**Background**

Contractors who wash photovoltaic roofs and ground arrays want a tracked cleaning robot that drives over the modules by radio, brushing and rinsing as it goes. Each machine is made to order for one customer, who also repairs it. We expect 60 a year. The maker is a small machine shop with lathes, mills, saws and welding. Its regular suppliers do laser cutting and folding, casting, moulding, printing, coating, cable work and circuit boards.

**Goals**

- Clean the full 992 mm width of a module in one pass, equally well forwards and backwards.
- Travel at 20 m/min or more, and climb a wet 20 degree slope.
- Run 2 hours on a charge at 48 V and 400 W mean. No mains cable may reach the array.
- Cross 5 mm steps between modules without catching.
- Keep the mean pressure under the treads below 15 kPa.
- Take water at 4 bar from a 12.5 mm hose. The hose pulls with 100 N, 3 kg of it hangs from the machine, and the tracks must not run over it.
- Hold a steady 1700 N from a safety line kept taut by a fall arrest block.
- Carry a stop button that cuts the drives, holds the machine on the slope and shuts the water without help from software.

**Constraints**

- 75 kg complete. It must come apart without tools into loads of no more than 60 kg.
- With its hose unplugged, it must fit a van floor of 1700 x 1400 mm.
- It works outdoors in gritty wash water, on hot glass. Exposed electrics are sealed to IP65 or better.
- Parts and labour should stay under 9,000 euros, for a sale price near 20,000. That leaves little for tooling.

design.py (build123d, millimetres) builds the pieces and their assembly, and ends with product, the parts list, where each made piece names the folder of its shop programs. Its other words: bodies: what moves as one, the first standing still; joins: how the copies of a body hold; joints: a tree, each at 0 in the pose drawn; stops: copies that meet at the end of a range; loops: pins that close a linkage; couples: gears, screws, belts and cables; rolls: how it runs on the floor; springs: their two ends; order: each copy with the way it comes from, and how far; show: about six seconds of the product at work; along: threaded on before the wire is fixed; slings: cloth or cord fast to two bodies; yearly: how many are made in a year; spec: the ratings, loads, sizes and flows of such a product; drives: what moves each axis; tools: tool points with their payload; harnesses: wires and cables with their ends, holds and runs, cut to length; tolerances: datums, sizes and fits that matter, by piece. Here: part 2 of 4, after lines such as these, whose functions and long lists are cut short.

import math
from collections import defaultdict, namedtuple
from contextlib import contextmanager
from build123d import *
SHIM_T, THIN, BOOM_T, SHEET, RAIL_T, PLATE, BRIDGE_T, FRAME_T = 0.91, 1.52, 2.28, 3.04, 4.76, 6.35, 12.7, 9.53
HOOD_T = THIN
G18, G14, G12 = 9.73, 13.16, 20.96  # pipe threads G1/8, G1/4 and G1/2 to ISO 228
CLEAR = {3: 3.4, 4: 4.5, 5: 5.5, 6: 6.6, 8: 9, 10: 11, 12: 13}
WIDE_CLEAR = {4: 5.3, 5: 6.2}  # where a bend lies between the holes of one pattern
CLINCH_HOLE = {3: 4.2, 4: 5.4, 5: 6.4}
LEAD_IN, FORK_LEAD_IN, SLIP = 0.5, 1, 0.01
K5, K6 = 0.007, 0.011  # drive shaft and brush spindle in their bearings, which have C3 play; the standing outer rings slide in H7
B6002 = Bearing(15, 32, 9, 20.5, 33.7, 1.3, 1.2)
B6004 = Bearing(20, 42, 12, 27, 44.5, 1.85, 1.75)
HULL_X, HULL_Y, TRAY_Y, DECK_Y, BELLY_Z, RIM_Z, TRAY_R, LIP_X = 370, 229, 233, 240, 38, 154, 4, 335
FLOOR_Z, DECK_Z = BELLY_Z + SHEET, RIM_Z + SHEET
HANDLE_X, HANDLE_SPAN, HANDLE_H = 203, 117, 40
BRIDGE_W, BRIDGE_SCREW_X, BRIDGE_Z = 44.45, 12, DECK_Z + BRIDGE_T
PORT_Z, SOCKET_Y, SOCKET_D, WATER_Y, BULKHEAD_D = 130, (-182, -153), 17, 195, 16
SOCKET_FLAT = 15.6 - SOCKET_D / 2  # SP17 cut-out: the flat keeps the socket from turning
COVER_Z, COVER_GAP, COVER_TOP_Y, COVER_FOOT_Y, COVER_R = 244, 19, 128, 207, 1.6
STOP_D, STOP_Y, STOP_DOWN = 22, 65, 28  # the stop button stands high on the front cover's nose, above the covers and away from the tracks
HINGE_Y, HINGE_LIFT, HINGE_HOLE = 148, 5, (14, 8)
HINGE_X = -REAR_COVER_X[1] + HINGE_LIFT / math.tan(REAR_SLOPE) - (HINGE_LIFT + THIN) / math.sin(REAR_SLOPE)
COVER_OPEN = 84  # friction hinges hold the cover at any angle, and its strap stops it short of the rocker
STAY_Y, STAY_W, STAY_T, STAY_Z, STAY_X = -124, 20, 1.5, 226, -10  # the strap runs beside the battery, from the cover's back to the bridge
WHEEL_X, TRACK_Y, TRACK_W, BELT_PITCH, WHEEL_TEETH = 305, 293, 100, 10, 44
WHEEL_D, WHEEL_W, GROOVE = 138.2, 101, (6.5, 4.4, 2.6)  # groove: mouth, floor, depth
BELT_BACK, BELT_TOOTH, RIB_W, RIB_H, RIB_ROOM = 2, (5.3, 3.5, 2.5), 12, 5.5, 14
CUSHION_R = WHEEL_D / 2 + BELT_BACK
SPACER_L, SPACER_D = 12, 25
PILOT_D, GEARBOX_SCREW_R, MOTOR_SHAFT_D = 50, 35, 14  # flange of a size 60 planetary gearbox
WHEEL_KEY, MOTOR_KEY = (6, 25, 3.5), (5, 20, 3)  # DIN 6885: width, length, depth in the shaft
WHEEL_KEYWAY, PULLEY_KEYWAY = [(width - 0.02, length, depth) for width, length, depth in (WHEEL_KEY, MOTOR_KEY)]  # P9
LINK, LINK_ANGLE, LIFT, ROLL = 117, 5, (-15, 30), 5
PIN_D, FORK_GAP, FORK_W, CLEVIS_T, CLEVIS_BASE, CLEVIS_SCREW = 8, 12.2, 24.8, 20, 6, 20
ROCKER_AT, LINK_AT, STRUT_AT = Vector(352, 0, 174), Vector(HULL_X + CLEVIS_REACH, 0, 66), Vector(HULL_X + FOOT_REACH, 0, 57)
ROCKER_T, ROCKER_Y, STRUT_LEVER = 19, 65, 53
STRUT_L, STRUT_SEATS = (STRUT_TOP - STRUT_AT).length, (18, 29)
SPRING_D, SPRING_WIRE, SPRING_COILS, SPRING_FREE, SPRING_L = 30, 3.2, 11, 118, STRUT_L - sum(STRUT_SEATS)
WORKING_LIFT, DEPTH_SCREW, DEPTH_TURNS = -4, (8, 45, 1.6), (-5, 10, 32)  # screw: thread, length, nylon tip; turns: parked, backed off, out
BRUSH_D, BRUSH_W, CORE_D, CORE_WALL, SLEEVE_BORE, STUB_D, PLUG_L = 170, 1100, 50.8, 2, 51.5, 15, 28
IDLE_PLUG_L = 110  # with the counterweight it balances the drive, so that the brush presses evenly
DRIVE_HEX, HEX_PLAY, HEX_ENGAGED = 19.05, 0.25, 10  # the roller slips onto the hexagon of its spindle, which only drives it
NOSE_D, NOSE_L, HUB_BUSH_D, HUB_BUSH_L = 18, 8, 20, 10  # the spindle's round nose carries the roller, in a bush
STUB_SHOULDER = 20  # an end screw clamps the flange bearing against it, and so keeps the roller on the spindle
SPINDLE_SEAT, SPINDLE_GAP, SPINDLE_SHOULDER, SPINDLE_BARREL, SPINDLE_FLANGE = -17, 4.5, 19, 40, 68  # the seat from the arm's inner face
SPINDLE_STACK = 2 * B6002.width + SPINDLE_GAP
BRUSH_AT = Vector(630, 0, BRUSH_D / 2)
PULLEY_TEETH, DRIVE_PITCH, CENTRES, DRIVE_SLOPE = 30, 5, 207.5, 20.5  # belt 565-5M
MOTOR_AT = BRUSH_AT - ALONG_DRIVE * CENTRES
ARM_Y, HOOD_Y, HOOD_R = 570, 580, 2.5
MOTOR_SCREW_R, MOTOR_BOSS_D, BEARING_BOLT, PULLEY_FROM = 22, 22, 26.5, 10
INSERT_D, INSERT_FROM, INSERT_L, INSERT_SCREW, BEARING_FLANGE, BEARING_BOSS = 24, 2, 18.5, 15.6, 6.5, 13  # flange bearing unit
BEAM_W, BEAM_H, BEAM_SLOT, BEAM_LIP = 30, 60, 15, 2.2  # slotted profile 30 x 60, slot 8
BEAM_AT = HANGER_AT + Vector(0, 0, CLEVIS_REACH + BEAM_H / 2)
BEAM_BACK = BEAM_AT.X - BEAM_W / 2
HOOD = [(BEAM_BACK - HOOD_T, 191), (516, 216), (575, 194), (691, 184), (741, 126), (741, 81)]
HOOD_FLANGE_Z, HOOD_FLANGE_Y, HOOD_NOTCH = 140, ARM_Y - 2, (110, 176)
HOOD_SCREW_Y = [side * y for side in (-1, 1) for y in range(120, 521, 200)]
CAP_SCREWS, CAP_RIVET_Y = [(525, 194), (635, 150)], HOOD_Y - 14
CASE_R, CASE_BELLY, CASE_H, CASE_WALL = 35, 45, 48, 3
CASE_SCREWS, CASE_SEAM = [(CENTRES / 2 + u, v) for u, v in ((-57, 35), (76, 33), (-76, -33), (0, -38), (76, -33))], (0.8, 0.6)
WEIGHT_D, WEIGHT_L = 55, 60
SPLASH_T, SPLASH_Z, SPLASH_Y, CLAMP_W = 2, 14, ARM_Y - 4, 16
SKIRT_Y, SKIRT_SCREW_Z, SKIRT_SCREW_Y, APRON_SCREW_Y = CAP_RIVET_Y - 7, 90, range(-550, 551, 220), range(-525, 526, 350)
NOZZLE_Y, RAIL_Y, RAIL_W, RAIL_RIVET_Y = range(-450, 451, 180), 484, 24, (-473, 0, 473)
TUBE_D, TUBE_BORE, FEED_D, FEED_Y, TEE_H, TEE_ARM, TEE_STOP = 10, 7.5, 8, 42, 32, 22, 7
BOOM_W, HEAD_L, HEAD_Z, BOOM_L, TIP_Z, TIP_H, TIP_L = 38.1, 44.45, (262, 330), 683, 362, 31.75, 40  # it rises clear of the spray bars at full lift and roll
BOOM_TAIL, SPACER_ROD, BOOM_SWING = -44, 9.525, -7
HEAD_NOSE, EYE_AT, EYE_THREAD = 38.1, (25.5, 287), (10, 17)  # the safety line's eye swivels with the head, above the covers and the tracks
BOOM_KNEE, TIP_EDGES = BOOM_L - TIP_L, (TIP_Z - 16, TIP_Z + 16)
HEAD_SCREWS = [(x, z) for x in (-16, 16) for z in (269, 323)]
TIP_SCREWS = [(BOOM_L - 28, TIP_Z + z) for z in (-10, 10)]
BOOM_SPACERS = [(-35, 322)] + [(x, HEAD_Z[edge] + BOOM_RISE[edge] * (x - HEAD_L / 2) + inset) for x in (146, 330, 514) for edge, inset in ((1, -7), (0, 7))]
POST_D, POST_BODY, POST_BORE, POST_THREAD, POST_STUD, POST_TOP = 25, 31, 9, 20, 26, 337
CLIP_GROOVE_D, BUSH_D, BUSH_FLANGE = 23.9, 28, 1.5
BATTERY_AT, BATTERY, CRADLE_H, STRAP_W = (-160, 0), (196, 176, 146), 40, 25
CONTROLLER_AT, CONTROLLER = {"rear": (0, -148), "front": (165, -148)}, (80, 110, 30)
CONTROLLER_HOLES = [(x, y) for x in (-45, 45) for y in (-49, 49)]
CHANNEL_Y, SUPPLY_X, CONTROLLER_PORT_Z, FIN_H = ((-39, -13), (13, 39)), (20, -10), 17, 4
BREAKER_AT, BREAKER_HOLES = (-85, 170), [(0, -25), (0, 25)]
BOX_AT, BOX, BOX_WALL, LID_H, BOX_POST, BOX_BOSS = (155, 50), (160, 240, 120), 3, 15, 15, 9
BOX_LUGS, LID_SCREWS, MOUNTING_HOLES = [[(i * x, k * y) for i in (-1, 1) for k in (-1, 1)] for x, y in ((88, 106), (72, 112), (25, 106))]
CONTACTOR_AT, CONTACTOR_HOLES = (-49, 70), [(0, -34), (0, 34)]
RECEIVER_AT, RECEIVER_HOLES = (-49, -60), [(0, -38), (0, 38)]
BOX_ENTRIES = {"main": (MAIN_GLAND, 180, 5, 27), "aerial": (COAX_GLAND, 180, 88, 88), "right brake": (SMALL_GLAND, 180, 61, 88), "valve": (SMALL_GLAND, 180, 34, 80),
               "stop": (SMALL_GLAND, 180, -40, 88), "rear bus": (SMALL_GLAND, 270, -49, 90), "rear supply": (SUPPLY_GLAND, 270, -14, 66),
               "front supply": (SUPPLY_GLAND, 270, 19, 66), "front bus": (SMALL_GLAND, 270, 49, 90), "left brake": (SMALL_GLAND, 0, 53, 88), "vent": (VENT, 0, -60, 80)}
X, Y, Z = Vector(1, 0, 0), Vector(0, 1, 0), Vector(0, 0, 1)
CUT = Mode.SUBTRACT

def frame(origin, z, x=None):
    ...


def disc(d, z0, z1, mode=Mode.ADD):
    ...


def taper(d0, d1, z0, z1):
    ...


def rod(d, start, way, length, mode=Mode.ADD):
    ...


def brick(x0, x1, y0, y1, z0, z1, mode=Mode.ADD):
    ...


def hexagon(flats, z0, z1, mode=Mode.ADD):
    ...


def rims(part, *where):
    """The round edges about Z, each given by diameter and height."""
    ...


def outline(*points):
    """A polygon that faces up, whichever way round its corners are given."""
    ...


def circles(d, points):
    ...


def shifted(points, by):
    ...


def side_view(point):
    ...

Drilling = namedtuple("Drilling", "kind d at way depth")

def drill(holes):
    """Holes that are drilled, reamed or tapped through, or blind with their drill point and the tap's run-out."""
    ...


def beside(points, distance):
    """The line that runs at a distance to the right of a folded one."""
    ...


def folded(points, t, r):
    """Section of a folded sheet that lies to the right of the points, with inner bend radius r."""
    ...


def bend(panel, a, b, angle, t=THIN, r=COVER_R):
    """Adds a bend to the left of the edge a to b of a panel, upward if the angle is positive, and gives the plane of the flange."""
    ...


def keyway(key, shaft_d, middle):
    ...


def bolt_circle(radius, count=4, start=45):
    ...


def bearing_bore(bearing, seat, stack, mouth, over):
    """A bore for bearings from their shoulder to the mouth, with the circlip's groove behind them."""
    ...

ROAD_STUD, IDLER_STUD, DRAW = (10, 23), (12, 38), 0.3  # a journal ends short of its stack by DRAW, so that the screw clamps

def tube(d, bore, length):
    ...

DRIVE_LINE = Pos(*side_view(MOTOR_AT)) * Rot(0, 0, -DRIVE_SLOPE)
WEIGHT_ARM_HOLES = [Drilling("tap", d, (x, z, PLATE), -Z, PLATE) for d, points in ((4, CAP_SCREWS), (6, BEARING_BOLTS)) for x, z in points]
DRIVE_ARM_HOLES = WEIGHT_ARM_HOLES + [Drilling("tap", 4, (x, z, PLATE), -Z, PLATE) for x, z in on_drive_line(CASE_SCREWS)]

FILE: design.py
def case_outline(grow=0.0):
    """Round ends about motor and roller, joined by two long arcs."""
    sweep = ((CENTRES / 2) ** 2 + CASE_BELLY**2 - CASE_R**2) / (2 * (CASE_BELLY - CASE_R))
    lean, r = math.asin(CENTRES / 2 / (sweep - CASE_R)), CASE_R + grow
    x, y = r * math.sin(lean), r * math.cos(lean)
    with BuildSketch() as shape:
        with BuildLine():
            ThreePointArc((-x, y), (-r, 0), (-x, -y))
            ThreePointArc((-x, -y), (CENTRES / 2, -CASE_BELLY - grow), (CENTRES + x, -y))
            ThreePointArc((CENTRES + x, -y), (CENTRES + r, 0), (CENTRES + x, y))
            ThreePointArc((CENTRES + x, y), (CENTRES / 2, CASE_BELLY + grow), (-x, y))
        make_face()
    return shape.sketch


def arm_web():
    """What both arms share: it covers the beam's end and reaches the end cap's screws and the roller's bearing."""
    (x0, z0), (x1, z1), back = *CAP_SCREWS, BEAM_AT.X - BEAM_W / 2 - 2
    with BuildSketch() as web:
        outline((back, BEAM_AT.Z - BEAM_H / 2 - 3), (back, z0 - 20), (x0 - 8, z0 + 8), (x0 + 6, z0 + 8), (x1 + 9, z1 + 7), (x1 + 9, BRUSH_AT.Z - 15))
        fillet(web.vertices(), 5)
        with Locations(side_view(BRUSH_AT)):
            Circle(CASE_R - 0.5)
    return web.sketch


BEAM_SCREWS = [(BEAM_AT.X, BEAM_AT.Z + z) for z in (-BEAM_SLOT, BEAM_SLOT)]


def make_drive_arm():
    web, case = arm_web(), DRIVE_LINE * case_outline()
    with BuildPart() as arm:
        with BuildSketch():
            add(web)
            add(case)
            circles(CLEAR[8], BEAM_SCREWS)
            circles(SPINDLE_BARREL + 0.3, [side_view(BRUSH_AT)])
            with Locations(DRIVE_LINE):  # the motor slides to tension the belt
                SlotCenterToCenter(4, MOTOR_BOSS_D + 0.4, mode=CUT)
                with Locations(*bolt_circle(MOTOR_SCREW_R)):
                    SlotCenterToCenter(4, CLEAR[5], mode=CUT)
        extrude(amount=PLATE)
        drill(DRIVE_ARM_HOLES)
    return arm.part


def make_weight_arm():
    web = arm_web()
    with BuildPart() as arm:
        with BuildSketch():
            add(web)
            with Locations(DRIVE_LINE * Pos(CENTRES / 4, 0)):
                SlotCenterToCenter(CENTRES / 2, 44)
            circles(CLEAR[8], BEAM_SCREWS + [side_view(MOTOR_AT)])
            with Locations(side_view(BRUSH_AT - Z * (CASE_R / 2))):  # with its bearing unbolted, the roller slips off the spindle and drops out here
                SlotCenterToCenter(CASE_R, STUB_SHOULDER + 3, rotation=90, mode=CUT)
        extrude(amount=PLATE)
        drill(WEIGHT_ARM_HOLES)
    return arm.part


def facet(k, y, out=0.0):
    """The middle of the hood's facet k, with Z out of the hood and X across the robot."""
    a, b = [Vector(x, y, z) for x, z in HOOD[k : k + 2]]
    normal = (b - a).normalized().cross(Y)
    return frame((a + b) / 2 + normal * out, normal, Y)


def cap_rivets(y):
    """In the middle of the hood's three upper facets, and at its lower outer corner."""
    return [facet(k, y) for k in (1, 2, 3)] + [frame((HOOD[-1][0], y, SKIRT_SCREW_Z + 2), X, Y)]


CAP_RIVETS = cap_rivets(-CAP_RIVET_Y) + cap_rivets(CAP_RIVET_Y)
HOOD_SCREWS = [frame((HOOD[0][0], y, BEAM_AT.Z + BEAM_SLOT), -X, Y) for y in HOOD_SCREW_Y]


def make_hood():
    section = folded([(HOOD[0][0], HOOD_FLANGE_Z), *HOOD], HOOD_T, HOOD_R)
    with BuildPart() as hood:
        extrude(Plane.XZ * section, HOOD_Y, both=True)
        for y0, y1, top in ((-HOOD_Y, -HOOD_FLANGE_Y, HOOD[0][1] - 8), (-HOOD_NOTCH[0], *HOOD_NOTCH), (HOOD_FLANGE_Y, HOOD_Y, HOOD[0][1] - 8)):
            brick(HOOD[0][0], BEAM_BACK, y0, y1, HOOD_FLANGE_Z, top, CUT)  # the flange clears the arms, the top bracket and the roll gate
        rivets = CAP_RIVETS + [facet(0, y) for y in RAIL_RIVET_Y]
        skirt = [frame((HOOD[-1][0], y, SKIRT_SCREW_Z), X) for y in SKIRT_SCREW_Y]
        for d, places in ((4.2, rivets), (G18 + 1.3, [facet(0, y) for y in NOZZLE_Y]), (CLINCH_HOLE[4], skirt), (WIDE_CLEAR[5], HOOD_SCREWS)):
            with Locations(*places):
                Cylinder(d / 2, 3 * HOOD_T, mode=CUT)
    return hood.part


def make_left_end_cap():
    edge = beside(HOOD, HOOD_T + THIN + COVER_R)
    case = DRIVE_LINE * case_outline(1)
    with BuildPart() as cap:
        with BuildSketch():
            outline(*edge, (BRUSH_AT.X, edge[-1].Y), (edge[0].X, BEAM_AT.Z))
            add(case, mode=CUT)
            circles(5, CAP_SCREWS)
        extrude(amount=THIN)
        for k, place in enumerate(cap_rivets(0), 1):
            way = (edge[k + 1] - edge[k]).normalized()
            a, b = edge[k] + way * 5, edge[k + 1] - way * 5
            tab = bend(Plane.XY, a, b, 90)
            rivet = tab.to_local_coords(Vector(*side_view(place.position), ARM_Y + PLATE + THIN - CAP_RIVET_Y))
            with BuildSketch(tab) as flange:
                Rectangle((b - a).length, rivet.Y + 8, align=(Align.CENTER, Align.MIN))
                fillet(flange.vertices().group_by(Axis.Y)[-1], 3)
                circles(4.2, [(rivet.X, rivet.Y)])
            extrude(amount=THIN)
    return cap.part


def make_right_end_cap():
    left = make_left_end_cap()
    with BuildPart() as cap:
        mirror(left, Plane.XY)
    return cap.part


def make_belt_case():
    outside, inside, (width, depth) = case_outline(), case_outline(-CASE_WALL), CASE_SEAM
    with BuildPart() as seam:
        brick((CENTRES - width) / 2, (CENTRES + width) / 2, -CASE_BELLY - 1, CASE_BELLY + 1, 0, CASE_H)
        extrude(case_outline(-depth), CASE_H - depth, mode=CUT)
    with BuildPart() as case:
        extrude(outside, CASE_H)
        chamfer(case.edges().group_by(Axis.Z)[-1], 1.5)
        add(seam.part, mode=CUT)
        extrude(inside, CASE_H - CASE_WALL, mode=CUT)
        for x, y in CASE_SCREWS:
            rod(11, (x, y, 0), Z, CASE_H - CASE_WALL)
        with Locations(*[(x, y, CASE_H) for x, y in CASE_SCREWS]):
            CounterBoreHole(2.4, 4, 4)
    return case.part


def make_rear_belt_case():
    front = make_belt_case()
    with BuildPart() as case:
        mirror(front, Plane.XZ)
    return case.part


WEIGHT_HOLE = Drilling("blind tap", 8, (0, 0, 0), Z, 16)


def make_counterweight():
    with BuildPart() as weight:
        disc(WEIGHT_D, 0, WEIGHT_L)
        chamfer(rims(weight, (WEIGHT_D, 0), (WEIGHT_D, WEIGHT_L)), 1)
        drill([WEIGHT_HOLE])
    return weight.part


# Hub and stub are bonded into the drawn tube with epoxy, which fills its tolerance; their flanges set them square
PLUG_D, PLUG_FLANGE, CORE_SCREW_Z, HEX_DEPTH = CORE_D - 2 * CORE_WALL - 0.4, (49, 2), -15, HEX_ENGAGED + 1
HUB_DEPTH = HEX_DEPTH + HUB_BUSH_L
CORE_L = BRUSH_W - 2 * PLUG_FLANGE[1]
CORE_HOLES = [Drilling("drill", CLEAR[5], (0, side * CORE_D / 2, BRUSH_W / 2 + CORE_SCREW_Z), Y * -side, CORE_WALL + 1) for side in (-1, 1)]
HUB_HOLES = [Drilling("tap", 5, (0, side * PLUG_D / 2, CORE_SCREW_Z), Y * -side, (PLUG_D - DRIVE_HEX) / 2) for side in (-1, 1)]
STUB_ARM = ARM_Y - BRUSH_W / 2  # from the roller's end to the arm
PULLEY_KEY_AT, SPINDLE_ENDS = PULLEY_FROM + 1 + MOTOR_KEY[1] / 2, (-STUB_ARM - HEX_ENGAGED - NOSE_L, PULLEY_FROM + 26)
STUB_SEAT, STUB_END = STUB_ARM + PLATE + INSERT_FROM, STUB_ARM + PLATE + INSERT_L - DRAW
STUB_HOLE = Drilling("blind tap", 6, (0, 0, STUB_END), -Z, 14)
SPINDLE_HOUSING_ENDS = (SPINDLE_SEAT - 1.5, PULLEY_FROM - 0.6)
SPINDLE_HOUSING_HOLES = [Drilling("drill", CLEAR[6], (x, 0, 0), -Z, BEARING_FLANGE) for x in (-BEARING_BOLT, BEARING_BOLT)]


def make_roller_core():
    with BuildPart() as core:
        Cylinder(CORE_D / 2, CORE_L)
        Cylinder(CORE_D / 2 - CORE_WALL, CORE_L, mode=CUT)
        drill(CORE_HOLES)
    return core.part


def make_idle_stub():
    journal = (STUB_D - 0.02, STUB_END)
    with BuildPart() as stub:
        disc(PLUG_D, -IDLE_PLUG_L, 0)
        disc(PLUG_FLANGE[0], -PLUG_FLANGE[1], 0)
        disc(STUB_SHOULDER, 0, STUB_SEAT)
        disc(journal[0], STUB_SEAT, STUB_END)
        chamfer(rims(stub, (PLUG_D, -IDLE_PLUG_L), (PLUG_FLANGE[0], 0), (STUB_SHOULDER, STUB_SEAT), journal), LEAD_IN)
        drill([STUB_HOLE])
    return stub.part


def make_roller_hub():
    with BuildPart() as hub:
        disc(PLUG_D, -PLUG_L, 0)
        disc(PLUG_FLANGE[0], -PLUG_FLANGE[1], 0)
        disc(HUB_BUSH_D, -HUB_DEPTH, 0, CUT)
        chamfer(rims(hub, (PLUG_D, -PLUG_L), (PLUG_FLANGE[0], 0)), LEAD_IN)
        chamfer(rims(hub, (HUB_BUSH_D, 0)), 1.3)
        hexagon(DRIVE_HEX + HEX_PLAY, -HEX_DEPTH, 0, CUT)
        drill(HUB_HOLES)
    return hub.part


def make_brush_spindle():  # its own two bearings take the belt's pull, and the roller gets torque alone
    nose, tail = SPINDLE_ENDS
    with BuildPart() as spindle:
        disc(NOSE_D - 0.02, nose, nose + NOSE_L)
        taper(NOSE_D - 0.02, DRIVE_HEX + 4, nose + NOSE_L, nose + NOSE_L + 1.5)
        disc(DRIVE_HEX + 4, nose + NOSE_L + 1.5, SPINDLE_SEAT - 2)
        hexagon(DRIVE_HEX, nose, 0, Mode.INTERSECT)
        disc(SPINDLE_SHOULDER - 0.5, SPINDLE_SEAT - 2, SPINDLE_SEAT)
        disc(B6002.bore + K6, SPINDLE_SEAT, PULLEY_FROM - 2)
        taper(B6002.bore + K6, MOTOR_SHAFT_D - 0.02, PULLEY_FROM - 2, PULLEY_FROM - DRAW)
        disc(MOTOR_SHAFT_D - 0.02, PULLEY_FROM - DRAW, tail)
        chamfer(rims(spindle, (NOSE_D - 0.02, nose), (MOTOR_SHAFT_D - 0.02, tail)), LEAD_IN)
        extrude(keyway(PULLEY_KEYWAY, MOTOR_SHAFT_D, PULLEY_KEY_AT), 5, mode=CUT)
    return spindle.part


def make_spindle_spacer():
    return tube(SPINDLE_SHOULDER, B6002.bore + 0.1, SPINDLE_GAP)


def make_spindle_housing():
    start, end = SPINDLE_HOUSING_ENDS
    with BuildPart() as housing:
        disc(SPINDLE_BARREL, start, end)
        disc(SPINDLE_FLANGE, -BEARING_FLANGE, 0)
        disc(B6002.outside - 4, start, end, CUT)
        bearing_bore(B6002, SPINDLE_SEAT, SPINDLE_STACK, end, SLIP)
        chamfer(rims(housing, (SPINDLE_BARREL, start), (SPINDLE_FLANGE, -BEARING_FLANGE), (SPINDLE_BARREL, end), (B6002.outside + SLIP, end)), LEAD_IN)
        drill(SPINDLE_HOUSING_HOLES)
    return housing.part


def strip(half_length, z0, z1, t, d, holes):
    """A long strip with a row of holes along its X axis."""
    with BuildPart() as piece:
        with BuildSketch():
            with Locations((0, (z0 + z1) / 2)):
                RectangleRounded(2 * half_length, z1 - z0, 2)
            circles(d, [(y, 0) for y in holes])
        extrude(amount=t)
    return piece.part


APRON_SCREW_Z = BEAM_AT.Z - BEAM_SLOT
RAIL_HOLES = [Drilling("tap", G18, (y, 0, RAIL_T), -Z, RAIL_T) for y in NOZZLE_Y]


def make_outer_splash_strip():
    return strip(SKIRT_Y, SPLASH_Z - SKIRT_SCREW_Z, CLAMP_W / 2, SPLASH_T, CLEAR[4], SKIRT_SCREW_Y)


def make_outer_clamp_strip():
    return strip(SKIRT_Y, -CLAMP_W / 2, CLAMP_W / 2, SHEET, CLEAR[4], SKIRT_SCREW_Y)


def make_inner_splash_strip():
    return strip(SPLASH_Y, SPLASH_Z - APRON_SCREW_Z, CLAMP_W / 2, SPLASH_T, CLEAR[5], APRON_SCREW_Y)


def make_inner_clamp_strip():
    return strip(SPLASH_Y, -CLAMP_W / 2, CLAMP_W / 2, SHEET, CLEAR[5], APRON_SCREW_Y)


def make_nozzle_rail():
    blank = strip(RAIL_Y, -RAIL_W / 2, RAIL_W / 2, RAIL_T, 4.2, RAIL_RIVET_Y)
    with BuildPart() as rail:
        add(blank)
        drill(RAIL_HOLES)
    return rail.part


def make_spray_tube(span=NOZZLE_Y.step):
    return tube(TUBE_D, TUBE_BORE, span - 2 * TEE_STOP)


def make_middle_spray_tube():
    return make_spray_tube(NOZZLE_Y.step / 2 + FEED_Y)


def make_short_spray_tube():
    return make_spray_tube(NOZZLE_Y.step / 2 - FEED_Y)


# ---------------------------------------------------------------- Hose boom
POST_SHOULDER, POST_GROOVE, POST_END = HEAD_Z[0] - BUSH_FLANGE - BRIDGE_Z, HEAD_Z[1] + BUSH_FLANGE + 0.3 - BRIDGE_Z, POST_TOP - BRIDGE_Z
POST_PORTS = [Drilling("blind tap", G14, (0, 0, -POST_STUD), Z, 10), Drilling("blind tap", G14, (0, 0, POST_END), -Z, 10)]
SPANNER_HOLE = Drilling("blind", 5, (0, POST_BODY / 2, 40), -Y, 4)  # a hook spanner holds the post while its nut is tightened


def make_boom_post():
    journal = POST_D - 0.14
    with BuildPart() as post:
        disc(POST_THREAD, -POST_STUD, 0)  # M20 x 1.5
        disc(POST_BODY, 0, POST_SHOULDER)
        disc(journal, POST_SHOULDER, POST_GROOVE)
        disc(CLIP_GROOVE_D, POST_GROOVE, POST_GROOVE + 1.3)  # circlip DIN 471
        disc(journal, POST_GROOVE + 1.3, POST_END)
        chamfer(rims(post, (POST_BODY, 0), (POST_BODY, POST_SHOULDER), (journal, POST_END)), LEAD_IN)
        chamfer(rims(post, (POST_THREAD, -POST_STUD)), 1)
        disc(POST_BORE, -POST_STUD, POST_END, CUT)
        drill([*POST_PORTS, SPANNER_HOLE])
    return post.part


def boom_screw_holes(points):
    return [Drilling("blind tap", 4, (x, side * BOOM_W / 2, z), Y * -side, 9) for x, z in points for side in (-1, 1)]


HEAD_HOLES = [*boom_screw_holes(shifted(HEAD_SCREWS, (0, -HEAD_Z[0]))), Drilling("blind tap", EYE_THREAD[0], (EYE_AT[0], BOOM_W / 2, EYE_AT[1] - HEAD_Z[0]), -Y, EYE_THREAD[1] + 1)]
TIP_HOLES = [Drilling("drill", POST_BORE, (0, 0, 0), -X, TIP_L), Drilling("blind tap", G12, (0, 0, 0), -X, 13), Drilling("blind tap", G14, (-TIP_L, 0, 0), X, 10),
             *boom_screw_holes(shifted(TIP_SCREWS, (-BOOM_L, -TIP_Z)))]
BOOM_SPACER_HOLES = [Drilling("blind tap", 4, (0, 0, 0), Z, 9), Drilling("blind tap", 4, (0, 0, BOOM_W), -Z, 9)]


def make_boom_head():
    height = HEAD_Z[1] - HEAD_Z[0]
    with BuildPart() as head:
        brick(-HEAD_L / 2, HEAD_NOSE, -BOOM_W / 2, BOOM_W / 2, 0, height)
        disc(BUSH_D, 0, height, CUT)
        chamfer(rims(head, (BUSH_D, 0), (BUSH_D, height)), LEAD_IN)
        drill(HEAD_HOLES)
    return head.part


def make_tip_block():
    with BuildPart() as block:
        brick(-TIP_L, 0, -BOOM_W / 2, BOOM_W / 2, -TIP_H / 2, TIP_H / 2)
        drill(TIP_HOLES)
    return block.part


def make_boom_plate():
    low, high = HEAD_Z
    with BuildPart() as plate:
        with BuildSketch() as side:
            outline((-HEAD_L / 2, low), (HEAD_L / 2, low), (BOOM_KNEE, TIP_EDGES[0]), (BOOM_L, TIP_EDGES[0]), (BOOM_L, TIP_EDGES[1]), (BOOM_KNEE, TIP_EDGES[1]),
                    (HEAD_L / 2, high), (BOOM_TAIL, high), (BOOM_TAIL, high - 16), (-HEAD_L / 2, high - 22))
            fillet([v for v in side.vertices() if not 0 < v.X < BOOM_L - 1], 3)
            circles(CLEAR[4], HEAD_SCREWS + TIP_SCREWS + BOOM_SPACERS)
        extrude(amount=BOOM_T)
    return plate.part


def make_boom_eye_plate():
    blank = make_boom_plate()
    with BuildPart() as plate:
        add(blank)
        rod(CLEAR[EYE_THREAD[0]], (*EYE_AT, 0), Z, BOOM_T, CUT)  # for the safety line's eye
    return plate.part


def make_boom_spacer():
    with BuildPart() as spacer:
        disc(SPACER_ROD, 0, BOOM_W)
        drill(BOOM_SPACER_HOLES)
    return spacer.part


# ---------------------------------------------------------------- Bought parts: fasteners and bearings
def make_cap_screw(d, length):
    with BuildPart() as screw:
        disc(d, -length, 0)
        disc({4: 7, 5: 8.5, 6: 10, 8: 13, 12: 18}[d], 0, d)
        hexagon({4: 3, 5: 4, 6: 5, 8: 6, 12: 10}[d], 0.45 * d, d, CUT)
    return screw.part


def dome(d, height):
    with BuildSketch(Plane.XZ) as half:
        outline((0, 0), (d / 2, 0), (d / 2, 0.2 * height), (0.39 * d, 0.68 * height), (0.24 * d, height), (0, height))
    revolve(half.sketch, Axis.Z)


def make_button_screw(d, length):
    with BuildPart() as screw:
        disc(d, -length, 0)
        dome({3: 5.7, 4: 7.6, 5: 9.5, 6: 10.5, 8: 14}[d], 0.55 * d)
        hexagon({3: 2, 4: 2.5, 5: 3, 6: 4, 8: 5}[d], 0.22 * d, d, CUT)
    return screw.part


def make_hex_bolt():
    with BuildPart() as bolt:
        disc(5, -16, 0)
        hexagon(8, 0, 3.5)
    return bolt.part


def make_shoulder_screw():
    with BuildPart() as screw:
        disc(6, -11, 0)
        disc(PIN_D - 0.04, 0, 12)
        disc(13, 12, 17.5)
        hexagon(4, 14, 17.5, CUT)
    return screw.part


def make_thumb_screw():
    with BuildPart() as screw:
        disc(5, -12, 0)
        disc(10, 0, 7.5)
        disc(20, 7.5, 11.5)
        chamfer(rims(screw, (20, 7.5), (20, 11.5)), LEAD_IN)
    return screw.part


def make_hoist_ring():  # its bail turns about the screw and tilts, and so follows the line
    (d, length), pivot, reach = EYE_THREAD, 10, 16
    with BuildPart() as ring:
        disc(d, -length, 0)
        disc(25, 0, 18)
        rod(8, (-18, 0, pivot), X, 36)
        with BuildSketch(Plane.XZ):
            with Locations((0, pivot + reach / 2)):
                SlotCenterToCenter(reach, 44, rotation=90)
                SlotCenterToCenter(reach, 28, rotation=90, mode=CUT)
            with Locations((0, pivot / 2)):
                Rectangle(50, 50, align=(Align.CENTER, Align.MAX), mode=CUT)
        extrude(amount=4.5, both=True)
        hexagon(8, 12, 18, CUT)
    return ring.part


def make_nut(d, flats, height, collar=0):
    with BuildPart() as nut:
        hexagon(flats, 0, height)
        if collar:
            disc(0.94 * flats, height, height + collar)
        disc(d, 0, height + collar, CUT)
    return nut.part


def make_clinch_nut(d):
    with BuildPart() as nut:
        disc(CLINCH_HOLE[d], -0.9, 0)
        disc({4: 7.9, 5: 8.7}[d], 0, 2)
        disc(d, -0.9, 2, CUT)
    return nut.part


def make_slot_nut(d):
    half = [(3.9, 1.2), (3.9, 0), (6.75, 0), (6.75, -3), (4.75, -5)]
    with BuildPart() as nut:
        with BuildSketch(Plane.YZ):
            outline(*half, *[(-y, z) for y, z in half[::-1]])
        extrude(amount=10, both=True)
        disc(d, -5, 1.2, CUT)
    return nut.part


RIVET_GRIP = {"Cap": HOOD_T + THIN, "Hinge": 3 + THIN, "Rail": HOOD_T + RAIL_T, "Strap": THIN + STAY_T}


def make_rivet(grip):
    with BuildPart() as rivet:
        dome(7, 2.4)
        disc(4, -grip / 2, 0)
        mirror(about=Plane.XY.offset(-grip / 2))
    return rivet.part


def make_inner_ring(bearing):
    return tube(bearing.race, bearing.bore, bearing.width)


def make_outer_ring(bearing):
    return tube(bearing.outside, bearing.race + 0.1, bearing.width)


def make_bore_circlip(bearing, lug, back, hole, gap):
    r = bearing.groove / 2
    reach, across = r - lug + hole, gap / 2 + hole
    turn = math.asin(across / reach)
    with BuildPart() as clip:
        with BuildSketch() as flat:
            Circle(r + back)
            circles(2 * r - 1.6 * back, [(0, -0.2 * back)])
            with Locations(Rot(0, 0, math.degrees(turn)) * Pos(-gap / 4, -r)):
                Rectangle(2 * hole + gap / 2, 2 * lug)
            mirror(about=Plane.YZ)
            Circle(r, mode=Mode.INTERSECT)
            Rectangle(gap, 2 * r, align=(Align.CENTER, Align.MAX), mode=CUT)
            fillet(flat.vertices(), 0.2 * back)
            circles(hole, [(side * across, -reach * math.cos(turn)) for side in (-1, 1)])
        extrude(amount=bearing.clip)
    return clip.part


def make_shaft_circlip():
    r, lug, back, hole, gap = CLIP_GROOVE_D / 2, 4.4, 3, 2, 4.2
    across = (gap + lug) / 2
    with BuildPart() as clip:
        with BuildSketch() as flat:
            with Locations((0, 0.2 * back)):
                Circle(r + 0.8 * back)
            with Locations((-across, -0.6 * r), (across, -0.6 * r)):
                Rectangle(lug, r + lug, align=(Align.CENTER, Align.MAX))
            Circle(r + lug, mode=Mode.INTERSECT)
            Circle(r, mode=CUT)
            Rectangle(gap, r + 2 * lug, align=(Align.CENTER, Align.MAX), mode=CUT)
            fillet(flat.vertices(), 0.15 * back)
            circles(hole, [(side * across, -math.sqrt((r + lug - hole) ** 2 - across**2)) for side in (-1, 1)])
        extrude(amount=1.2)
    return clip.part


def make_shaft_seal():
    with BuildPart() as seal:
        with BuildSketch(Plane.XZ):
            lip, rim = SPACER_D / 2, B6004.outside / 2
            outline((lip, 1), (lip + 2, 1), (lip + 2, 5), (rim - 2, 5), (rim - 2, 0), (rim, 0), (rim, 7), (lip + 0.8, 7), (lip, 2.5))
        revolve(axis=Axis.Z)
    return seal.part


def make_key(key):
    with BuildPart() as piece:
        with BuildSketch():
            SlotOverall(key[1], key[0])
        extrude(amount=key[0])
    return piece.part


def make_flanged_bush(bore, d, length, flange_d, flange):
    with BuildPart() as bush:
        disc(d, flange - length, 0)
        disc(flange_d, 0, flange)
        chamfer(rims(bush, (d, flange - length)), LEAD_IN)
        disc(bore, -length, flange, CUT)
    return bush.part


def make_flange_bearing_housing():
    with BuildPart() as housing:
        with BuildSketch():
            outline((BEARING_BOLT + 2, 7), (9, 19), (-9, 19), (-BEARING_BOLT - 2, 7), (-BEARING_BOLT - 2, -7), (-9, -19), (9, -19), (BEARING_BOLT + 2, -7))
            SlotCenterToCenter(2 * BEARING_BOLT, 15)
            circles(7, [(-BEARING_BOLT, 0), (BEARING_BOLT, 0)])
        extrude(amount=BEARING_FLANGE)
        disc(41, 0, BEARING_BOSS)
        disc(INSERT_D + 0.1, 0, BEARING_BOSS, CUT)
        disc(INSERT_D + 4.1, 4.45, 8.55, CUT)
    return housing.part


def make_flange_bearing_inner_ring():
    with BuildPart() as ring:
        disc(INSERT_D, 2, INSERT_L)
        disc(INSERT_D + 4, 4.5, 8.5)  # the row of balls
        disc(STUB_D, 0, INSERT_L, CUT)
        rod(4, Z * INSERT_SCREW, X, INSERT_D, CUT)
    return ring.part


def make_rod_end(size):
    with BuildPart() as eye:
        rod(size.eye, Y * (-size.thick / 2), Y, size.thick)
        chamfer(eye.edges().filter_by(GeomType.CIRCLE), 1.2)
        disc(size.thick - 0.2, -size.neck, 2 - size.eye / 2)
        disc(size.d, -size.length, -size.neck)
        Sphere(size.ball / 2 + 0.03, mode=CUT)
    return eye.part


def make_rod_end_ball(size):
    with BuildPart() as ball:
        Sphere(size.ball / 2, rotation=(90, 0, 0))
        Box(size.eye, size.width, size.eye, mode=Mode.INTERSECT)
        rod(size.d, Y * (-size.width / 2), Y, size.width, CUT)
    return ball.part


def make_ball_lock_pin(size):
    shank, tip = size.d - 0.04, -size.grip - 8
    with BuildPart() as pin:
        disc(shank, tip, 0)
        disc(size.d + 5, 0, size.handle)
        disc(size.d + 11, size.handle - 6, size.handle)
        disc(8, size.handle, size.handle + 4)  # the button frees the balls
        chamfer(rims(pin, (shank, tip), (size.d + 11, size.handle - 6), (size.d + 11, size.handle), (8, size.handle + 4)), 1)
        with Locations(*[(side * ((size.d - size.ball) / 2 + 0.7), 0, -size.grip - size.ball / 2) for side in (-1, 1)]):
            Sphere(size.ball / 2, rotation=(0, 0, 90))
    return pin.part


def strut_stroke(lift):
    """How far the strut extends when the rocker rises by that angle."""
    angle = math.radians(LINK_ANGLE + lift)
    return (ROCKER_AT + Vector(math.cos(angle), 0, math.sin(angle)) * STRUT_LEVER - STRUT_AT).length - STRUT_L


PISTON, DAMPER_D, COLLAR = (35, 40), 22, (STRUT_SEATS[0] - 4, STRUT_SEATS[0])


def make_damper_body():
    with BuildPart() as body:
        rod(18, Y * -6, Y, 12)
        disc(11, 6, STRUT_SEATS[0])
        disc(DAMPER_D, COLLAR[0] - 1, 75)
        disc(15, PISTON[0] + strut_stroke(LIFT[0]), PISTON[1] + strut_stroke(LIFT[1]), CUT)
        disc(8.1, PISTON[1], 75, CUT)
        rod(PIN_D + 0.1, Y * -6, Y, 12, CUT)
    return body.part


def make_damper_rod():
    with BuildPart() as piston:
        rod(18, (0, -6, STRUT_L), Y, 12)
        disc(8, PISTON[1], STRUT_L - 6)
        disc(14.9, *PISTON)
        disc(11.5, STRUT_L - STRUT_SEATS[1] + 3, STRUT_L - 6)
        rod(PIN_D + 0.1, (0, -6, STRUT_L), Y, 12, CUT)
    return piston.part


def make_spring_collar():  # it is screwed along the damper to set the spring's preload
    with BuildPart() as collar:
        with BuildSketch(Plane.XY.offset(COLLAR[0])):
            Circle(SPRING_D / 2 + 2)
            circles(DAMPER_D, [(0, 0)])
            circles(3, bolt_circle(SPRING_D / 2 + 2, 6))
        extrude(amount=COLLAR[1] - COLLAR[0])
    return collar.part


def make_depth_screw():
    d, length, tip = DEPTH_SCREW
    with BuildPart() as screw:
        disc(0.7 * d, 0, tip)
        disc(d, tip, tip + length)
        hexagon(d / 2, tip + length - 5, tip + length, CUT)
    return screw.part


def make_spring_seat():
    with BuildPart() as seat:
        disc(SPRING_D + 2, 0, 3)
        disc(8.1, 0, 3, CUT)
        brick(-4.05, 4.05, -SPRING_D, 0, 0, 3, CUT)
    return seat.part


def make_handle():
    foot = HANDLE_SPAN / 2
    with BuildPart() as handle:
        with BuildSketch(Plane.XZ) as side:
            half = [(foot - 20, HANDLE_H - 10), (foot - 9, 0), (foot + 9, 0), (foot + 9, 8), (foot - 8, HANDLE_H)]
            outline(*half, *[(-x, z) for x, z in half[::-1]])
            fillet([v for v in side.vertices() if v.Y > 10], 5)
        extrude(amount=11, both=True)
        with Locations((-foot, 0, HANDLE_H), (foot, 0, HANDLE_H)):
            CounterBoreHole(CLEAR[5] / 2, 5, HANDLE_H - 6)
    return handle.part


def make_hinge_leaf(outer):
    """The pin runs along Y, and the leaf lies HINGE_LIFT under it, toward +X."""
    with BuildPart() as leaf:
        brick(5.2, 21, -15, 15, -HINGE_LIFT, 3 - HINGE_LIFT)
        for y0, y1 in ((-15, -7.1), (7.1, 15)) if outer else ((-7, 7),):
            rod(9, Y * y0, Y, y1 - y0)
            brick(0, 6, y0, y1, -4.4, 3 - HINGE_LIFT)
        rod(4 if outer else 4.1, Y * -15, Y, 30, Mode.ADD if outer else CUT)
        for side in (-1, 1):
            rod(4.2, (HINGE_HOLE[0], side * HINGE_HOLE[1], -HINGE_LIFT), Z, 3, CUT)
    return leaf.part


# ---------------------------------------------------------------- Bought parts: drives
def round_loop(s, r, pitch_r, centres):
    """The point at radius r that lies s along a belt's pitch line, clockwise from the top of the first pulley."""
    half, along = divmod(s % (2 * (centres + math.pi * pitch_r)), centres + math.pi * pitch_r)
    turn = max(along - centres, 0) / pitch_r
    x, y = min(along, centres) + r * math.sin(turn), r * math.cos(turn)
    return (centres - x, -y) if half else (x, y)


def belt_section(centres, teeth, pitch, land_r, back_r, tooth):
    root, tip, height = tooth
    flanks = [(-root / 2, 0), (-tip / 2, height), (tip / 2, height), (root / 2, 0)]
    inside = [round_loop(k * pitch + u, land_r - h, teeth * pitch / (2 * math.pi), centres) for k in range(teeth + round(2 * centres / pitch)) for u, h in flanks]
    with BuildSketch() as section:
        with Locations((centres / 2, 0)):
            SlotCenterToCenter(centres, 2 * back_r)
        Polygon(*inside[::-1], align=None, mode=CUT)
    return section.sketch

def make_track_belt():
    section = belt_section(2 * WHEEL_X, WHEEL_TEETH, BELT_PITCH, WHEEL_D / 2, CUSHION_R, BELT_TOOTH)
    with BuildPart() as belt:
        extrude(section, TRACK_W / 2, both=True)
        with BuildSketch(Pos(WHEEL_X, 0)):
            SlotCenterToCenter(2 * WHEEL_X, WHEEL_D + BELT_BACK)
            SlotCenterToCenter(2 * WHEEL_X, WHEEL_D - 2 * RIB_H, mode=CUT)
        extrude(amount=RIB_W / 2, both=True)
    return belt.part


PULLEY_D = 46.6


def make_brush_belt():
    section = belt_section(CENTRES, PULLEY_TEETH, DRIVE_PITCH, PULLEY_D / 2 + 0.02, PULLEY_D / 2 + 1.75, (2.9, 1.7, 1.95))
    with BuildPart() as belt:
        extrude(section, 7.5, both=True)
    return belt.part


def make_pulley():
    with BuildPart() as pulley:
        with BuildSketch(Plane.XY.offset(9.5)):
            Circle(PULLEY_D / 2)
            with PolarLocations(PULLEY_D / 2, PULLEY_TEETH, 90):
                Polygon((0, 1.65), (-2.16, 1.1), (-2.16, -1.1), (0, -1.65), align=None, mode=CUT)
        extrude(amount=17)
        disc(51, 8, 9.5)
        disc(51, 26.5, 28)
        disc(33, 0, 8)
        disc(MOTOR_SHAFT_D, 0, 28, CUT)
        brick(0, 9.3, -2.5, 2.5, 0, 28, CUT)
        rod(5, Z * 4, X, 17, CUT)
    return pulley.part


def make_set_screw(d, length):
    with BuildPart() as screw:
        disc(d, -length, 0)
        hexagon(d / 2, -length / 2, 0, CUT)
    return screw.part


TRACK_LEADS, TRACK_LEAD_AT = (-88, -102, -116), (18, 39)  # phases, Hall sensors, brake
BRUSH_MOTOR_L, BRUSH_LEAD_AT = 175, (39, 8)


def make_track_gearbox():
    with BuildPart() as gearbox:
        with BuildSketch():
            RectangleRounded(62, 62, 5)
            circles(5, bolt_circle(GEARBOX_SCREW_R))
        extrude(amount=-8)
        disc(PILOT_D - 0.03, 0, 3)
        disc(60, -76, -8)
        disc(17.1, -20, 3, CUT)
    return gearbox.part


def make_track_motor():
    with BuildPart() as motor:
        disc(58, -172, -76)
        brick(-TRACK_LEAD_AT[0], TRACK_LEAD_AT[0], 20, TRACK_LEAD_AT[1] + 8, TRACK_LEADS[2] - 9, TRACK_LEADS[0] + 9)
    return motor.part


def make_track_brake():
    with BuildPart() as brake:
        disc(56, -210, -172)
        fillet(rims(brake, (56, -210)), 4)
    return brake.part


def make_gearbox_shaft(length, key_at):
    with BuildPart() as shaft:
        disc(17, -20, 4)
        disc(MOTOR_SHAFT_D - 0.02, 4, length)
        chamfer(rims(shaft, (MOTOR_SHAFT_D - 0.02, length)), LEAD_IN)
        extrude(keyway(MOTOR_KEY, MOTOR_SHAFT_D, key_at), MOTOR_KEY[0])
    return shaft.part


def make_brush_gearbox():
    with BuildPart() as gearbox:
        disc(MOTOR_BOSS_D, 0, 3)
        disc(53, -34, 0)
        disc(51, -64, -34)
        disc(53, -80, -64)
        with BuildSketch(Plane.XY.offset(-80)):
            RectangleRounded(62, 62, 4, rotation=45)
        extrude(amount=-14)
        for x, y in bolt_circle(35, start=0):  # the screws that hold the motor
            rod(8.5, (x, y, -80), Z, 5)
            rod(4, (x, y, -78), Z, 3, CUT)
        disc(17.1, -20, 3, CUT)
        for x, y in bolt_circle(MOTOR_SCREW_R):
            rod(5, (x, y, 0), -Z, 12, CUT)
    return gearbox.part


def make_brush_motor():
    with BuildPart() as motor:
        disc(60, -BRUSH_MOTOR_L, -94)
        fillet(rims(motor, (60, -BRUSH_MOTOR_L)), 3)
        brick(20, BRUSH_LEAD_AT[0] + 7, -16, 16, 12 - BRUSH_MOTOR_L, 48 - BRUSH_MOTOR_L)
    return motor.part


SLEEVE_D = CORE_D + 9


def make_bristle_sleeve():
    with BuildPart() as sleeve:
        with BuildSketch():
            with PolarLocations(0, 24):
                Polygon((SLEEVE_D / 2 - 2, -1), (BRUSH_D / 2 - 0.1, -3.5), (BRUSH_D / 2, 0), (BRUSH_D / 2 - 0.1, 3.5), (SLEEVE_D / 2 - 2, 1), align=None)
            Circle(SLEEVE_D / 2)
            Circle(SLEEVE_BORE / 2, mode=CUT)
        extrude(amount=BRUSH_W / 2, both=True)
        for hole in CORE_HOLES:  # two screw heads, seated on the core, drive the sleeve at one end and leave it free to grow
            rod(8.5, Z * hole.at[2], -hole.way, BRUSH_D, CUT)
    return sleeve.part


# ---------------------------------------------------------------- Bought parts: water
def push_in(at, way, length, tube_d=TUBE_D):
    """An arm of a push-in fitting, with its release collar."""
    rod(tube_d + 6, at, way, length - 3)
    rod(tube_d + 4, Vector(at) + way * (length - 3), way, 3)


def waterway(at, way, length, tube_d=TUBE_D):
    rod(tube_d - 2.5, at, way, length, CUT)
    rod(tube_d, Vector(at) + way * (length - TEE_ARM + TEE_STOP), way, TEE_ARM - TEE_STOP, CUT)


NOZZLE_H, FEED_WAY = 16, Vector(0, 0.8, -0.6)  # the feed tee's branch is turned down, under the boom's sweep


def make_nozzle():
    with BuildPart() as nozzle:
        disc(G18, -9, 0)
        hexagon(14, 0, NOZZLE_H)
        disc(G18, NOZZLE_H - 9, NOZZLE_H, CUT)
        disc(5, -6, NOZZLE_H, CUT)
        disc(1.2, -9, -6, CUT)
        brick(-5, 5, -0.5, 0.5, -9, -7.5, CUT)
    return nozzle.part


def make_nozzle_tee(arms=(X, -X)):
    with BuildPart() as tee:
        disc(G18, NOZZLE_H - 7, NOZZLE_H)
        hexagon(13, NOZZLE_H, NOZZLE_H + 4)
        disc(12, NOZZLE_H + 4, TEE_H)
        rod(TUBE_D + 6, (-7, 0, TEE_H), X, 14)
        for way in arms:
            push_in(Z * TEE_H, way, TEE_ARM)
        for way in arms:
            waterway(Z * TEE_H - way * 3, way, TEE_ARM + 3)
        disc(5, 0, TEE_H, CUT)
    return tee.part


def make_feed_tee():
    with BuildPart() as tee:
        for feature in (push_in, waterway):
            for way, d in ((X, TUBE_D), (-X, TUBE_D), (FEED_WAY, FEED_D)):
                feature(Z * TEE_H, way, TEE_ARM, d)
    return tee.part


def make_tube_fitting():
    with BuildPart() as fitting:
        disc(G14, -7, 0)
        hexagon(17, 0, 6)
        push_in(Z * 6, Z, 18)
        waterway(Z * -7, Z, 31)
    return fitting.part


def make_bulkhead_union():
    with BuildPart() as union:
        disc(BULKHEAD_D, -20, 0)
        hexagon(19, 0, 5)
        push_in(Z * 5, Z, 12, FEED_D)
        waterway(Z * 0, Z, 17, FEED_D)
        waterway(Z * 0, -Z, 20, FEED_D)
    return union.part


def make_swivel_stud():
    with BuildPart() as stud:
        disc(G14, -8, 0)
        hexagon(19, 0, 7)
        disc(18, 7, 22)
        disc(11, 22, 29)
        disc(14, 24, 26)
        disc(TUBE_BORE, -8, 29, CUT)
    return stud.part


SWIVEL_H, SWIVEL_ARM = 35, 32


def make_swivel_elbow():
    with BuildPart() as elbow:
        disc(19, 22.1, SWIVEL_H + 10)
        fillet(rims(elbow, (19, SWIVEL_H + 10)), 5)
        push_in(Z * SWIVEL_H, X, SWIVEL_ARM)
        waterway(Z * SWIVEL_H, X, SWIVEL_ARM)
        disc(11.1, 22, 29.1, CUT)
        disc(14.1, 23.9, 26.1, CUT)
        disc(9, 29, SWIVEL_H + 4, CUT)
    return elbow.part


COUPLING_L = 104


def make_hose_coupling():
    with BuildPart() as coupling:
        disc(G12, -10, 0)
        hexagon(26, 0, 8)
        disc(17, 8, 20)
        disc(32, 20, 46)
        disc(27, 46, 54)
        disc(31, 54, 80)
        chamfer(rims(coupling, (32, 20), (32, 46), (31, 54), (31, 80)), 1.5)
        disc(18, 80, COUPLING_L)
        disc(TUBE_BORE, -10, COUPLING_L, CUT)
    return coupling.part


VALVE_DROP, VALVE_OUT, VALVE_FORK = 20, 48, 9


def make_water_valve():
    with BuildPart() as valve:
        disc(G14, 0, 8)
        hexagon(19, -6, 0)
        brick(-17, 17, -15, 24, -34, -6)
        disc(30, -68, -34)
        for x in (-VALVE_FORK, VALVE_FORK):
            push_in((x, 24, -VALVE_DROP), Y, VALVE_OUT - 24, FEED_D)
            waterway((x, 0, -VALVE_DROP), Y, VALVE_OUT, FEED_D)
        brick(-13, 13, -5, 5, -VALVE_DROP - 4, -VALVE_DROP + 4, CUT)
        disc(TUBE_BORE, -VALVE_DROP, 8, CUT)
    return valve.part


# ---------------------------------------------------------------- Bought parts: electrics
BATTERY_FEET, BATTERY_PORT = 4, (-72, 62)


def make_battery():
    length, width, height = BATTERY
    with BuildPart() as battery:
        with BuildSketch(Plane.XY.offset(BATTERY_FEET)):
            RectangleRounded(length, width, 8)
        extrude(amount=height)
        for x in (-80, 80):
            for y in (-70, 70):
                rod(20, (x, y, 0), Z, BATTERY_FEET)
        brick(-55, 55, -9, 9, height, height + 30)  # carrying grip
        brick(-45, 45, -9, 9, height + BATTERY_FEET, height + 23, CUT)
        for d, mode in ((29, CUT), (23, Mode.ADD)):  # sunk M23 socket
            rod(d, (BATTERY_PORT[0], width / 2, BATTERY_PORT[1]), -Y, 13, mode)
    return battery.part


def make_battery_strap():
    wall, top, eye, t = BATTERY[1] / 2 + 1 + THIN, THIN + BATTERY_FEET + BATTERY[2], CRADLE_H - 10, 1.5
    half = [(wall - THIN - 0.5, eye), (wall, eye), (wall, CRADLE_H), (BATTERY[1] / 2, top)]
    path = half + [(-y, z) for y, z in half[::-1]]
    with BuildPart() as strap:
        with BuildSketch(Plane.YZ):
            outline(*path, *beside(path, t)[::-1])
        extrude(amount=STRAP_W / 2, both=True)
    return strap.part


def make_cover_strap():  # it hangs in three folds beside the battery
    eye = Vector(-COVER_GAP - HINGE_X, STAY_Z - DECK_Z - HINGE_LIFT).rotate(Axis.Z, COVER_OPEN)
    taut = (eye - Vector(-BRIDGE_W / 2 - HINGE_X, -HINGE_LIFT)).length + STAY_X + BRIDGE_W / 2
    folds = lambda low: [(-COVER_GAP, STAY_Z), (-COVER_GAP, STAY_Z - 14), (-72, DECK_Z + 20),
                         *[p for x in (-72, -54, -36) for p in ((x, DECK_Z), (x, low), (x + 9, low), (x + 9, DECK_Z))][1:], (STAY_X, DECK_Z)]
    low = DECK_Z - (taut - sum(map(math.dist, folds(DECK_Z), folds(DECK_Z)[1:]))) / 6
    path = [(-COVER_GAP, STAY_Z + 10), *folds(low)[1:-1], (STAY_X + 10, DECK_Z)]
    with BuildPart() as strap:
        with BuildSketch(Plane.XZ):
            outline(*path, *beside(path, STAY_T)[::-1])
        extrude(amount=STAY_W / 2, both=True)
        rod(4.2, (-COVER_GAP, 0, STAY_Z), -X, STAY_T, CUT)
        rod(CLEAR[5], (STAY_X, 0, DECK_Z), -Z, STAY_T, CUT)
    return strap.part


UNIT_FOOT = 3


def unit_foot(length, width, holes):
    with BuildSketch() as foot:
        RectangleRounded(length, width, 3)
        circles(CLEAR[4], holes)
    extrude(foot.sketch, UNIT_FOOT)


def make_motor_controller():
    x, y, height = CONTROLLER[0] / 2, CONTROLLER[1] / 2, CONTROLLER[2]
    with BuildPart() as controller:
        unit_foot(2 * x + 22, 2 * y, CONTROLLER_HOLES)
        brick(-x, x, -y, y, UNIT_FOOT, height)
        with Locations((0, 0, height + FIN_H / 2)):
            with GridLocations(0, 10, 1, 11):
                Box(2 * x, 2, FIN_H)
        for at in SUPPLY_X:  # the supply and bus leads are potted in
            rod(14, (at, 0, height), Z, FIN_H)
        for at in CHANNEL_Y[0] + CHANNEL_Y[1]:  # sunk M12 sockets
            for d, mode in ((18.5, CUT), (12, Mode.ADD)):
                rod(d, (-x, at, CONTROLLER_PORT_Z), X, 10, mode)
    return controller.part


BREAKER_L, BREAKER_PORT_Z = 60, 32


def make_circuit_breaker():
    with BuildPart() as breaker:
        unit_foot(40, 64, BREAKER_HOLES)
        brick(-BREAKER_L / 2, BREAKER_L / 2, -19, 19, UNIT_FOOT, 52)
        disc(18, 52, 58)
        disc(9, 58, 74)  # the toggle in its boot
    return breaker.part


CONTACTOR_H, CONTACTOR_STUD = 52, 12


def make_contactor():
    with BuildPart() as contactor:
        unit_foot(30, 80, CONTACTOR_HOLES)
        disc(46, UNIT_FOOT, CONTACTOR_H)
        for x in (-CONTACTOR_STUD, CONTACTOR_STUD):
            rod(5, (x, 0, CONTACTOR_H), Z, 10)
    return contactor.part


RECEIVER = (40, 64, 24)


def make_radio_receiver():
    width, length, height = RECEIVER
    with BuildPart() as receiver:
        unit_foot(24, length + 22, RECEIVER_HOLES)
        brick(-width / 2, width / 2, -length / 2, length / 2, 0, height)
    return receiver.part


BOX_RIM = BOX[2] - LID_H


def box_entry(name):
    """The outer face of the box's wall at a gland, with Z pointing out."""
    _, facing, along, z = BOX_ENTRIES[name]
    return Rot(0, 0, facing) * frame((BOX[facing % 180 // 90] / 2, along, z), X, Y)


def box_shell(z0, z1, hollow_from):
    """Walls with a post in each corner, where the lid's screws lie outside the seal."""
    with BuildSketch(Plane.XY.offset(z0)) as outside:
        RectangleRounded(*BOX[:2], 6)
    extrude(outside.sketch, z1 - z0)
    with BuildSketch(Plane.XY.offset(hollow_from)) as inside:
        Rectangle(BOX[0] - 2 * BOX_WALL, BOX[1] - 2 * BOX_WALL)
        with GridLocations(*BOX[:2], 2, 2):
            RectangleRounded(2 * BOX_POST, 2 * BOX_POST, 5, mode=CUT)
    extrude(inside.sketch, z1 - z0 - BOX_WALL, mode=CUT)


def make_electrics_box():
    with BuildPart() as box:
        unit_foot(BOX[0] + 32, BOX[1] - 12, BOX_LUGS)
        brick(-BOX[0], BOX[0], -98, 98, 0, UNIT_FOOT, CUT)
        box_shell(0, BOX_RIM, BOX_WALL)
        for x, y in MOUNTING_HOLES:
            rod(10, (x, y, 0), Z, BOX_BOSS)
            rod(4, (x, y, BOX_BOSS), -Z, 7.2, CUT)
        for x, y in LID_SCREWS:
            rod(4, (x, y, BOX_RIM), -Z, 12, CUT)
        for name, (gland, *_) in BOX_ENTRIES.items():
            with Locations(box_entry(name)):
                Cylinder(gland.d / 2 + 0.1, 3 * BOX_WALL, mode=CUT)
    return box.part


def make_box_lid():
    with BuildPart() as lid:
        box_shell(BOX_RIM, BOX[2], BOX_RIM)
        with Locations(*[(x, y, BOX[2]) for x, y in LID_SCREWS]):
            CounterBoreHole(CLEAR[4] / 2, 4, 4.5)
    return lid.part


GLAND_THREAD = 9  # long entry thread: the usual 7 doesn't reach through the box's wall and the locknut


def make_gland(size):
    with BuildPart() as gland:
        disc(size.d, -GLAND_THREAD, 0)
        disc(size.flats - 1, 0, size.height)
        fillet(rims(gland, (size.flats - 1, size.height)), 3)
        hexagon(size.flats, 0, 4)
        if size.cable:
            hexagon(size.flats, 7, size.height - 5)
            disc(size.cable, -GLAND_THREAD, size.height, CUT)
    return gland.part


def make_aerial():
    with BuildPart() as aerial:
        disc(6.35, -16, 0)
        hexagon(12, 0, 5)
        disc(11, 5, 26)
        disc(8, 26, 88)
        fillet(rims(aerial, (8, 88)), 3)
    return aerial.part


STOP_DEPTH = 34


def make_stop_button():
    with BuildPart() as button:
        disc(8, -STOP_DEPTH, -26)
        disc(STOP_D - 2, -26, -13)
        disc(STOP_D, -13, 0)
        disc(29.5, 0, 11)
        disc(18, 11, 20)
        disc(40, 20, 39)
        fillet(rims(button, (40, 39)), 9.5)
    return button.part


SOCKET_BACK, BOOT_END, PLUG_END = 14, 34, 52


def make_panel_socket():
    with BuildPart() as socket:
        disc(SOCKET_D, -SOCKET_BACK, 0)
        brick(SOCKET_FLAT, SOCKET_D, -SOCKET_D, SOCKET_D, -SOCKET_BACK, 0, CUT)
        disc(23, 0, 3)
        disc(16, 3, 13)
        disc(12, 4, 13, CUT)
    return socket.part


def make_socket_boot():  # shrunk over the socket's solder cups onto the cable's jacket, and filled with resin
    with BuildPart() as boot:
        disc(SOCKET_D + 3, -SOCKET_BACK - 8, -SHEET - 4.5)
        taper(9, SOCKET_D + 3, 5 - BOOT_END, -SOCKET_BACK - 8)
        disc(9, -BOOT_END, 5 - BOOT_END)
        with BuildSketch():
            Circle(SOCKET_D / 2 + 0.05)
            with Locations((SOCKET_FLAT + 0.05, 0)):
                Rectangle(SOCKET_D, SOCKET_D, align=(Align.MIN, Align.CENTER), mode=CUT)
        extrude(amount=-SOCKET_BACK, mode=CUT)
    return boot.part


def make_cable_plug():
    with BuildPart() as plug:
        disc(12, 4, 13)
        disc(16, 13, PLUG_END)
    return plug.part


def make_plug_nuts():
    """Coupling ring and gland nut of a plug."""
    with BuildPart() as nuts:
        for d, z in ((22, 5), (20, PLUG_END - 14)):
            with BuildSketch(Plane.XY.offset(z)):
                RegularPolygon(d / 2, 12)
                Circle(8, mode=CUT)
            extrude(amount=13)
    return nuts.part


TIE_H = 6


def make_tie_mount():
    with BuildPart() as mount:
        brick(-10, 10, -10, 10, 0, 2)
        brick(-4, 4, -3, 3, 2, TIE_H)
        brick(-2.5, 2.5, -3, 3, 2, 4.2, CUT)
    return mount.part


# ---------------------------------------------------------------- Places, bodies and order of assembly
PLACES, BODIES = defaultdict(list), defaultdict(list, hull=[])
ORDER, JOINS, JOINTS, LOOPS, COUPLES, STOPS, SPRINGS, DRIVES, WHEELS = [], [], [], [], [], [], [], [], []
BENCH = [ORDER]
HALF_TURN = Rot(0, 0, 180)
# Screws with neither a lock nut nor a locking patch get liquid thread locker (not the thumb screws), and pipe threads get sealant; no join names these


def xyz(vector):
    return [round(v, 4) + 0.0 for v in Vector(vector)]


def point(place, p=(0, 0, 0)):
    return xyz((place * Pos(Vector(p))).position)


def heading(place, way=Z):
    return xyz(Vector(point(place, Vector(way) * 100)) / 100 - place.position / 100)


def copy(piece, place, body="hull"):
    PLACES[piece].append(place)
    BODIES[body].append(f"{piece}-{len(PLACES[piece])}")
    return BODIES[body][-1]


def step(names, way, travel, lowered=None):
    route = {"path": [xyz(Vector(way) * travel), xyz(lowered), [0, 0, RIM_Z]]} if lowered else {"from": xyz(way), "travel": travel}
    BENCH[-1].append({"put": names, **(route if BENCH[-1] else {})})
    return names


def fit(piece, places, body="hull", way=Z, travel=60, join=None, lowered=None):
    """Fits copies of a piece, each from the side that way points to in its own frame; join: (copy, kind); lowered: how far aside it is let down into the hull."""
    ways = defaultdict(list)
    for place in places if isinstance(places, list) else [places]:
        ways[tuple(heading(place, way))].append(copy(piece, place, body))
    names = [name for side, some in ways.items() for name in step(some, side, travel, lowered)]
    JOINS.extend([name, *join] for name in names if join)
    return names if isinstance(places, list) else names[0]


@contextmanager
def aside(name, way, travel, then=None):
    """What is fitted inside is built on the bench, and goes on as one; then: a second move on its way out."""
    BENCH.append([])
    yield
    steps = BENCH.pop()
    route = {"path": [xyz(Vector(way) * travel), xyz(then)]} if then else {"from": xyz(way), "travel": travel}
    BENCH[-1] += [{"group": name, "steps": steps}, {"put": ["@" + name], **route}]


def hinge(name, on, place, axis=Z, **more):
    JOINTS.append({"name": name, "type": "hinge", "on": on, "moves": name, "at": point(place), "axis": heading(place, axis), **more})


def fit_bearing(size, place, outer_body, inner_body, bore=None, shaft=None):
    """The ring that turns is pressed, into its bore or onto its shaft."""
    outer, inner = step([copy(f"Bearing {size} outer ring", place, outer_body), copy(f"Bearing {size} inner ring", place, inner_body)], heading(place), 90)
    JOINS.append([outer, bore, "press"] if bore else [inner, shaft, "press"])


def upright(y):
    """For a plate drawn in side view: it reaches from y toward -Y."""
    return frame(Y * y, -Y, X)
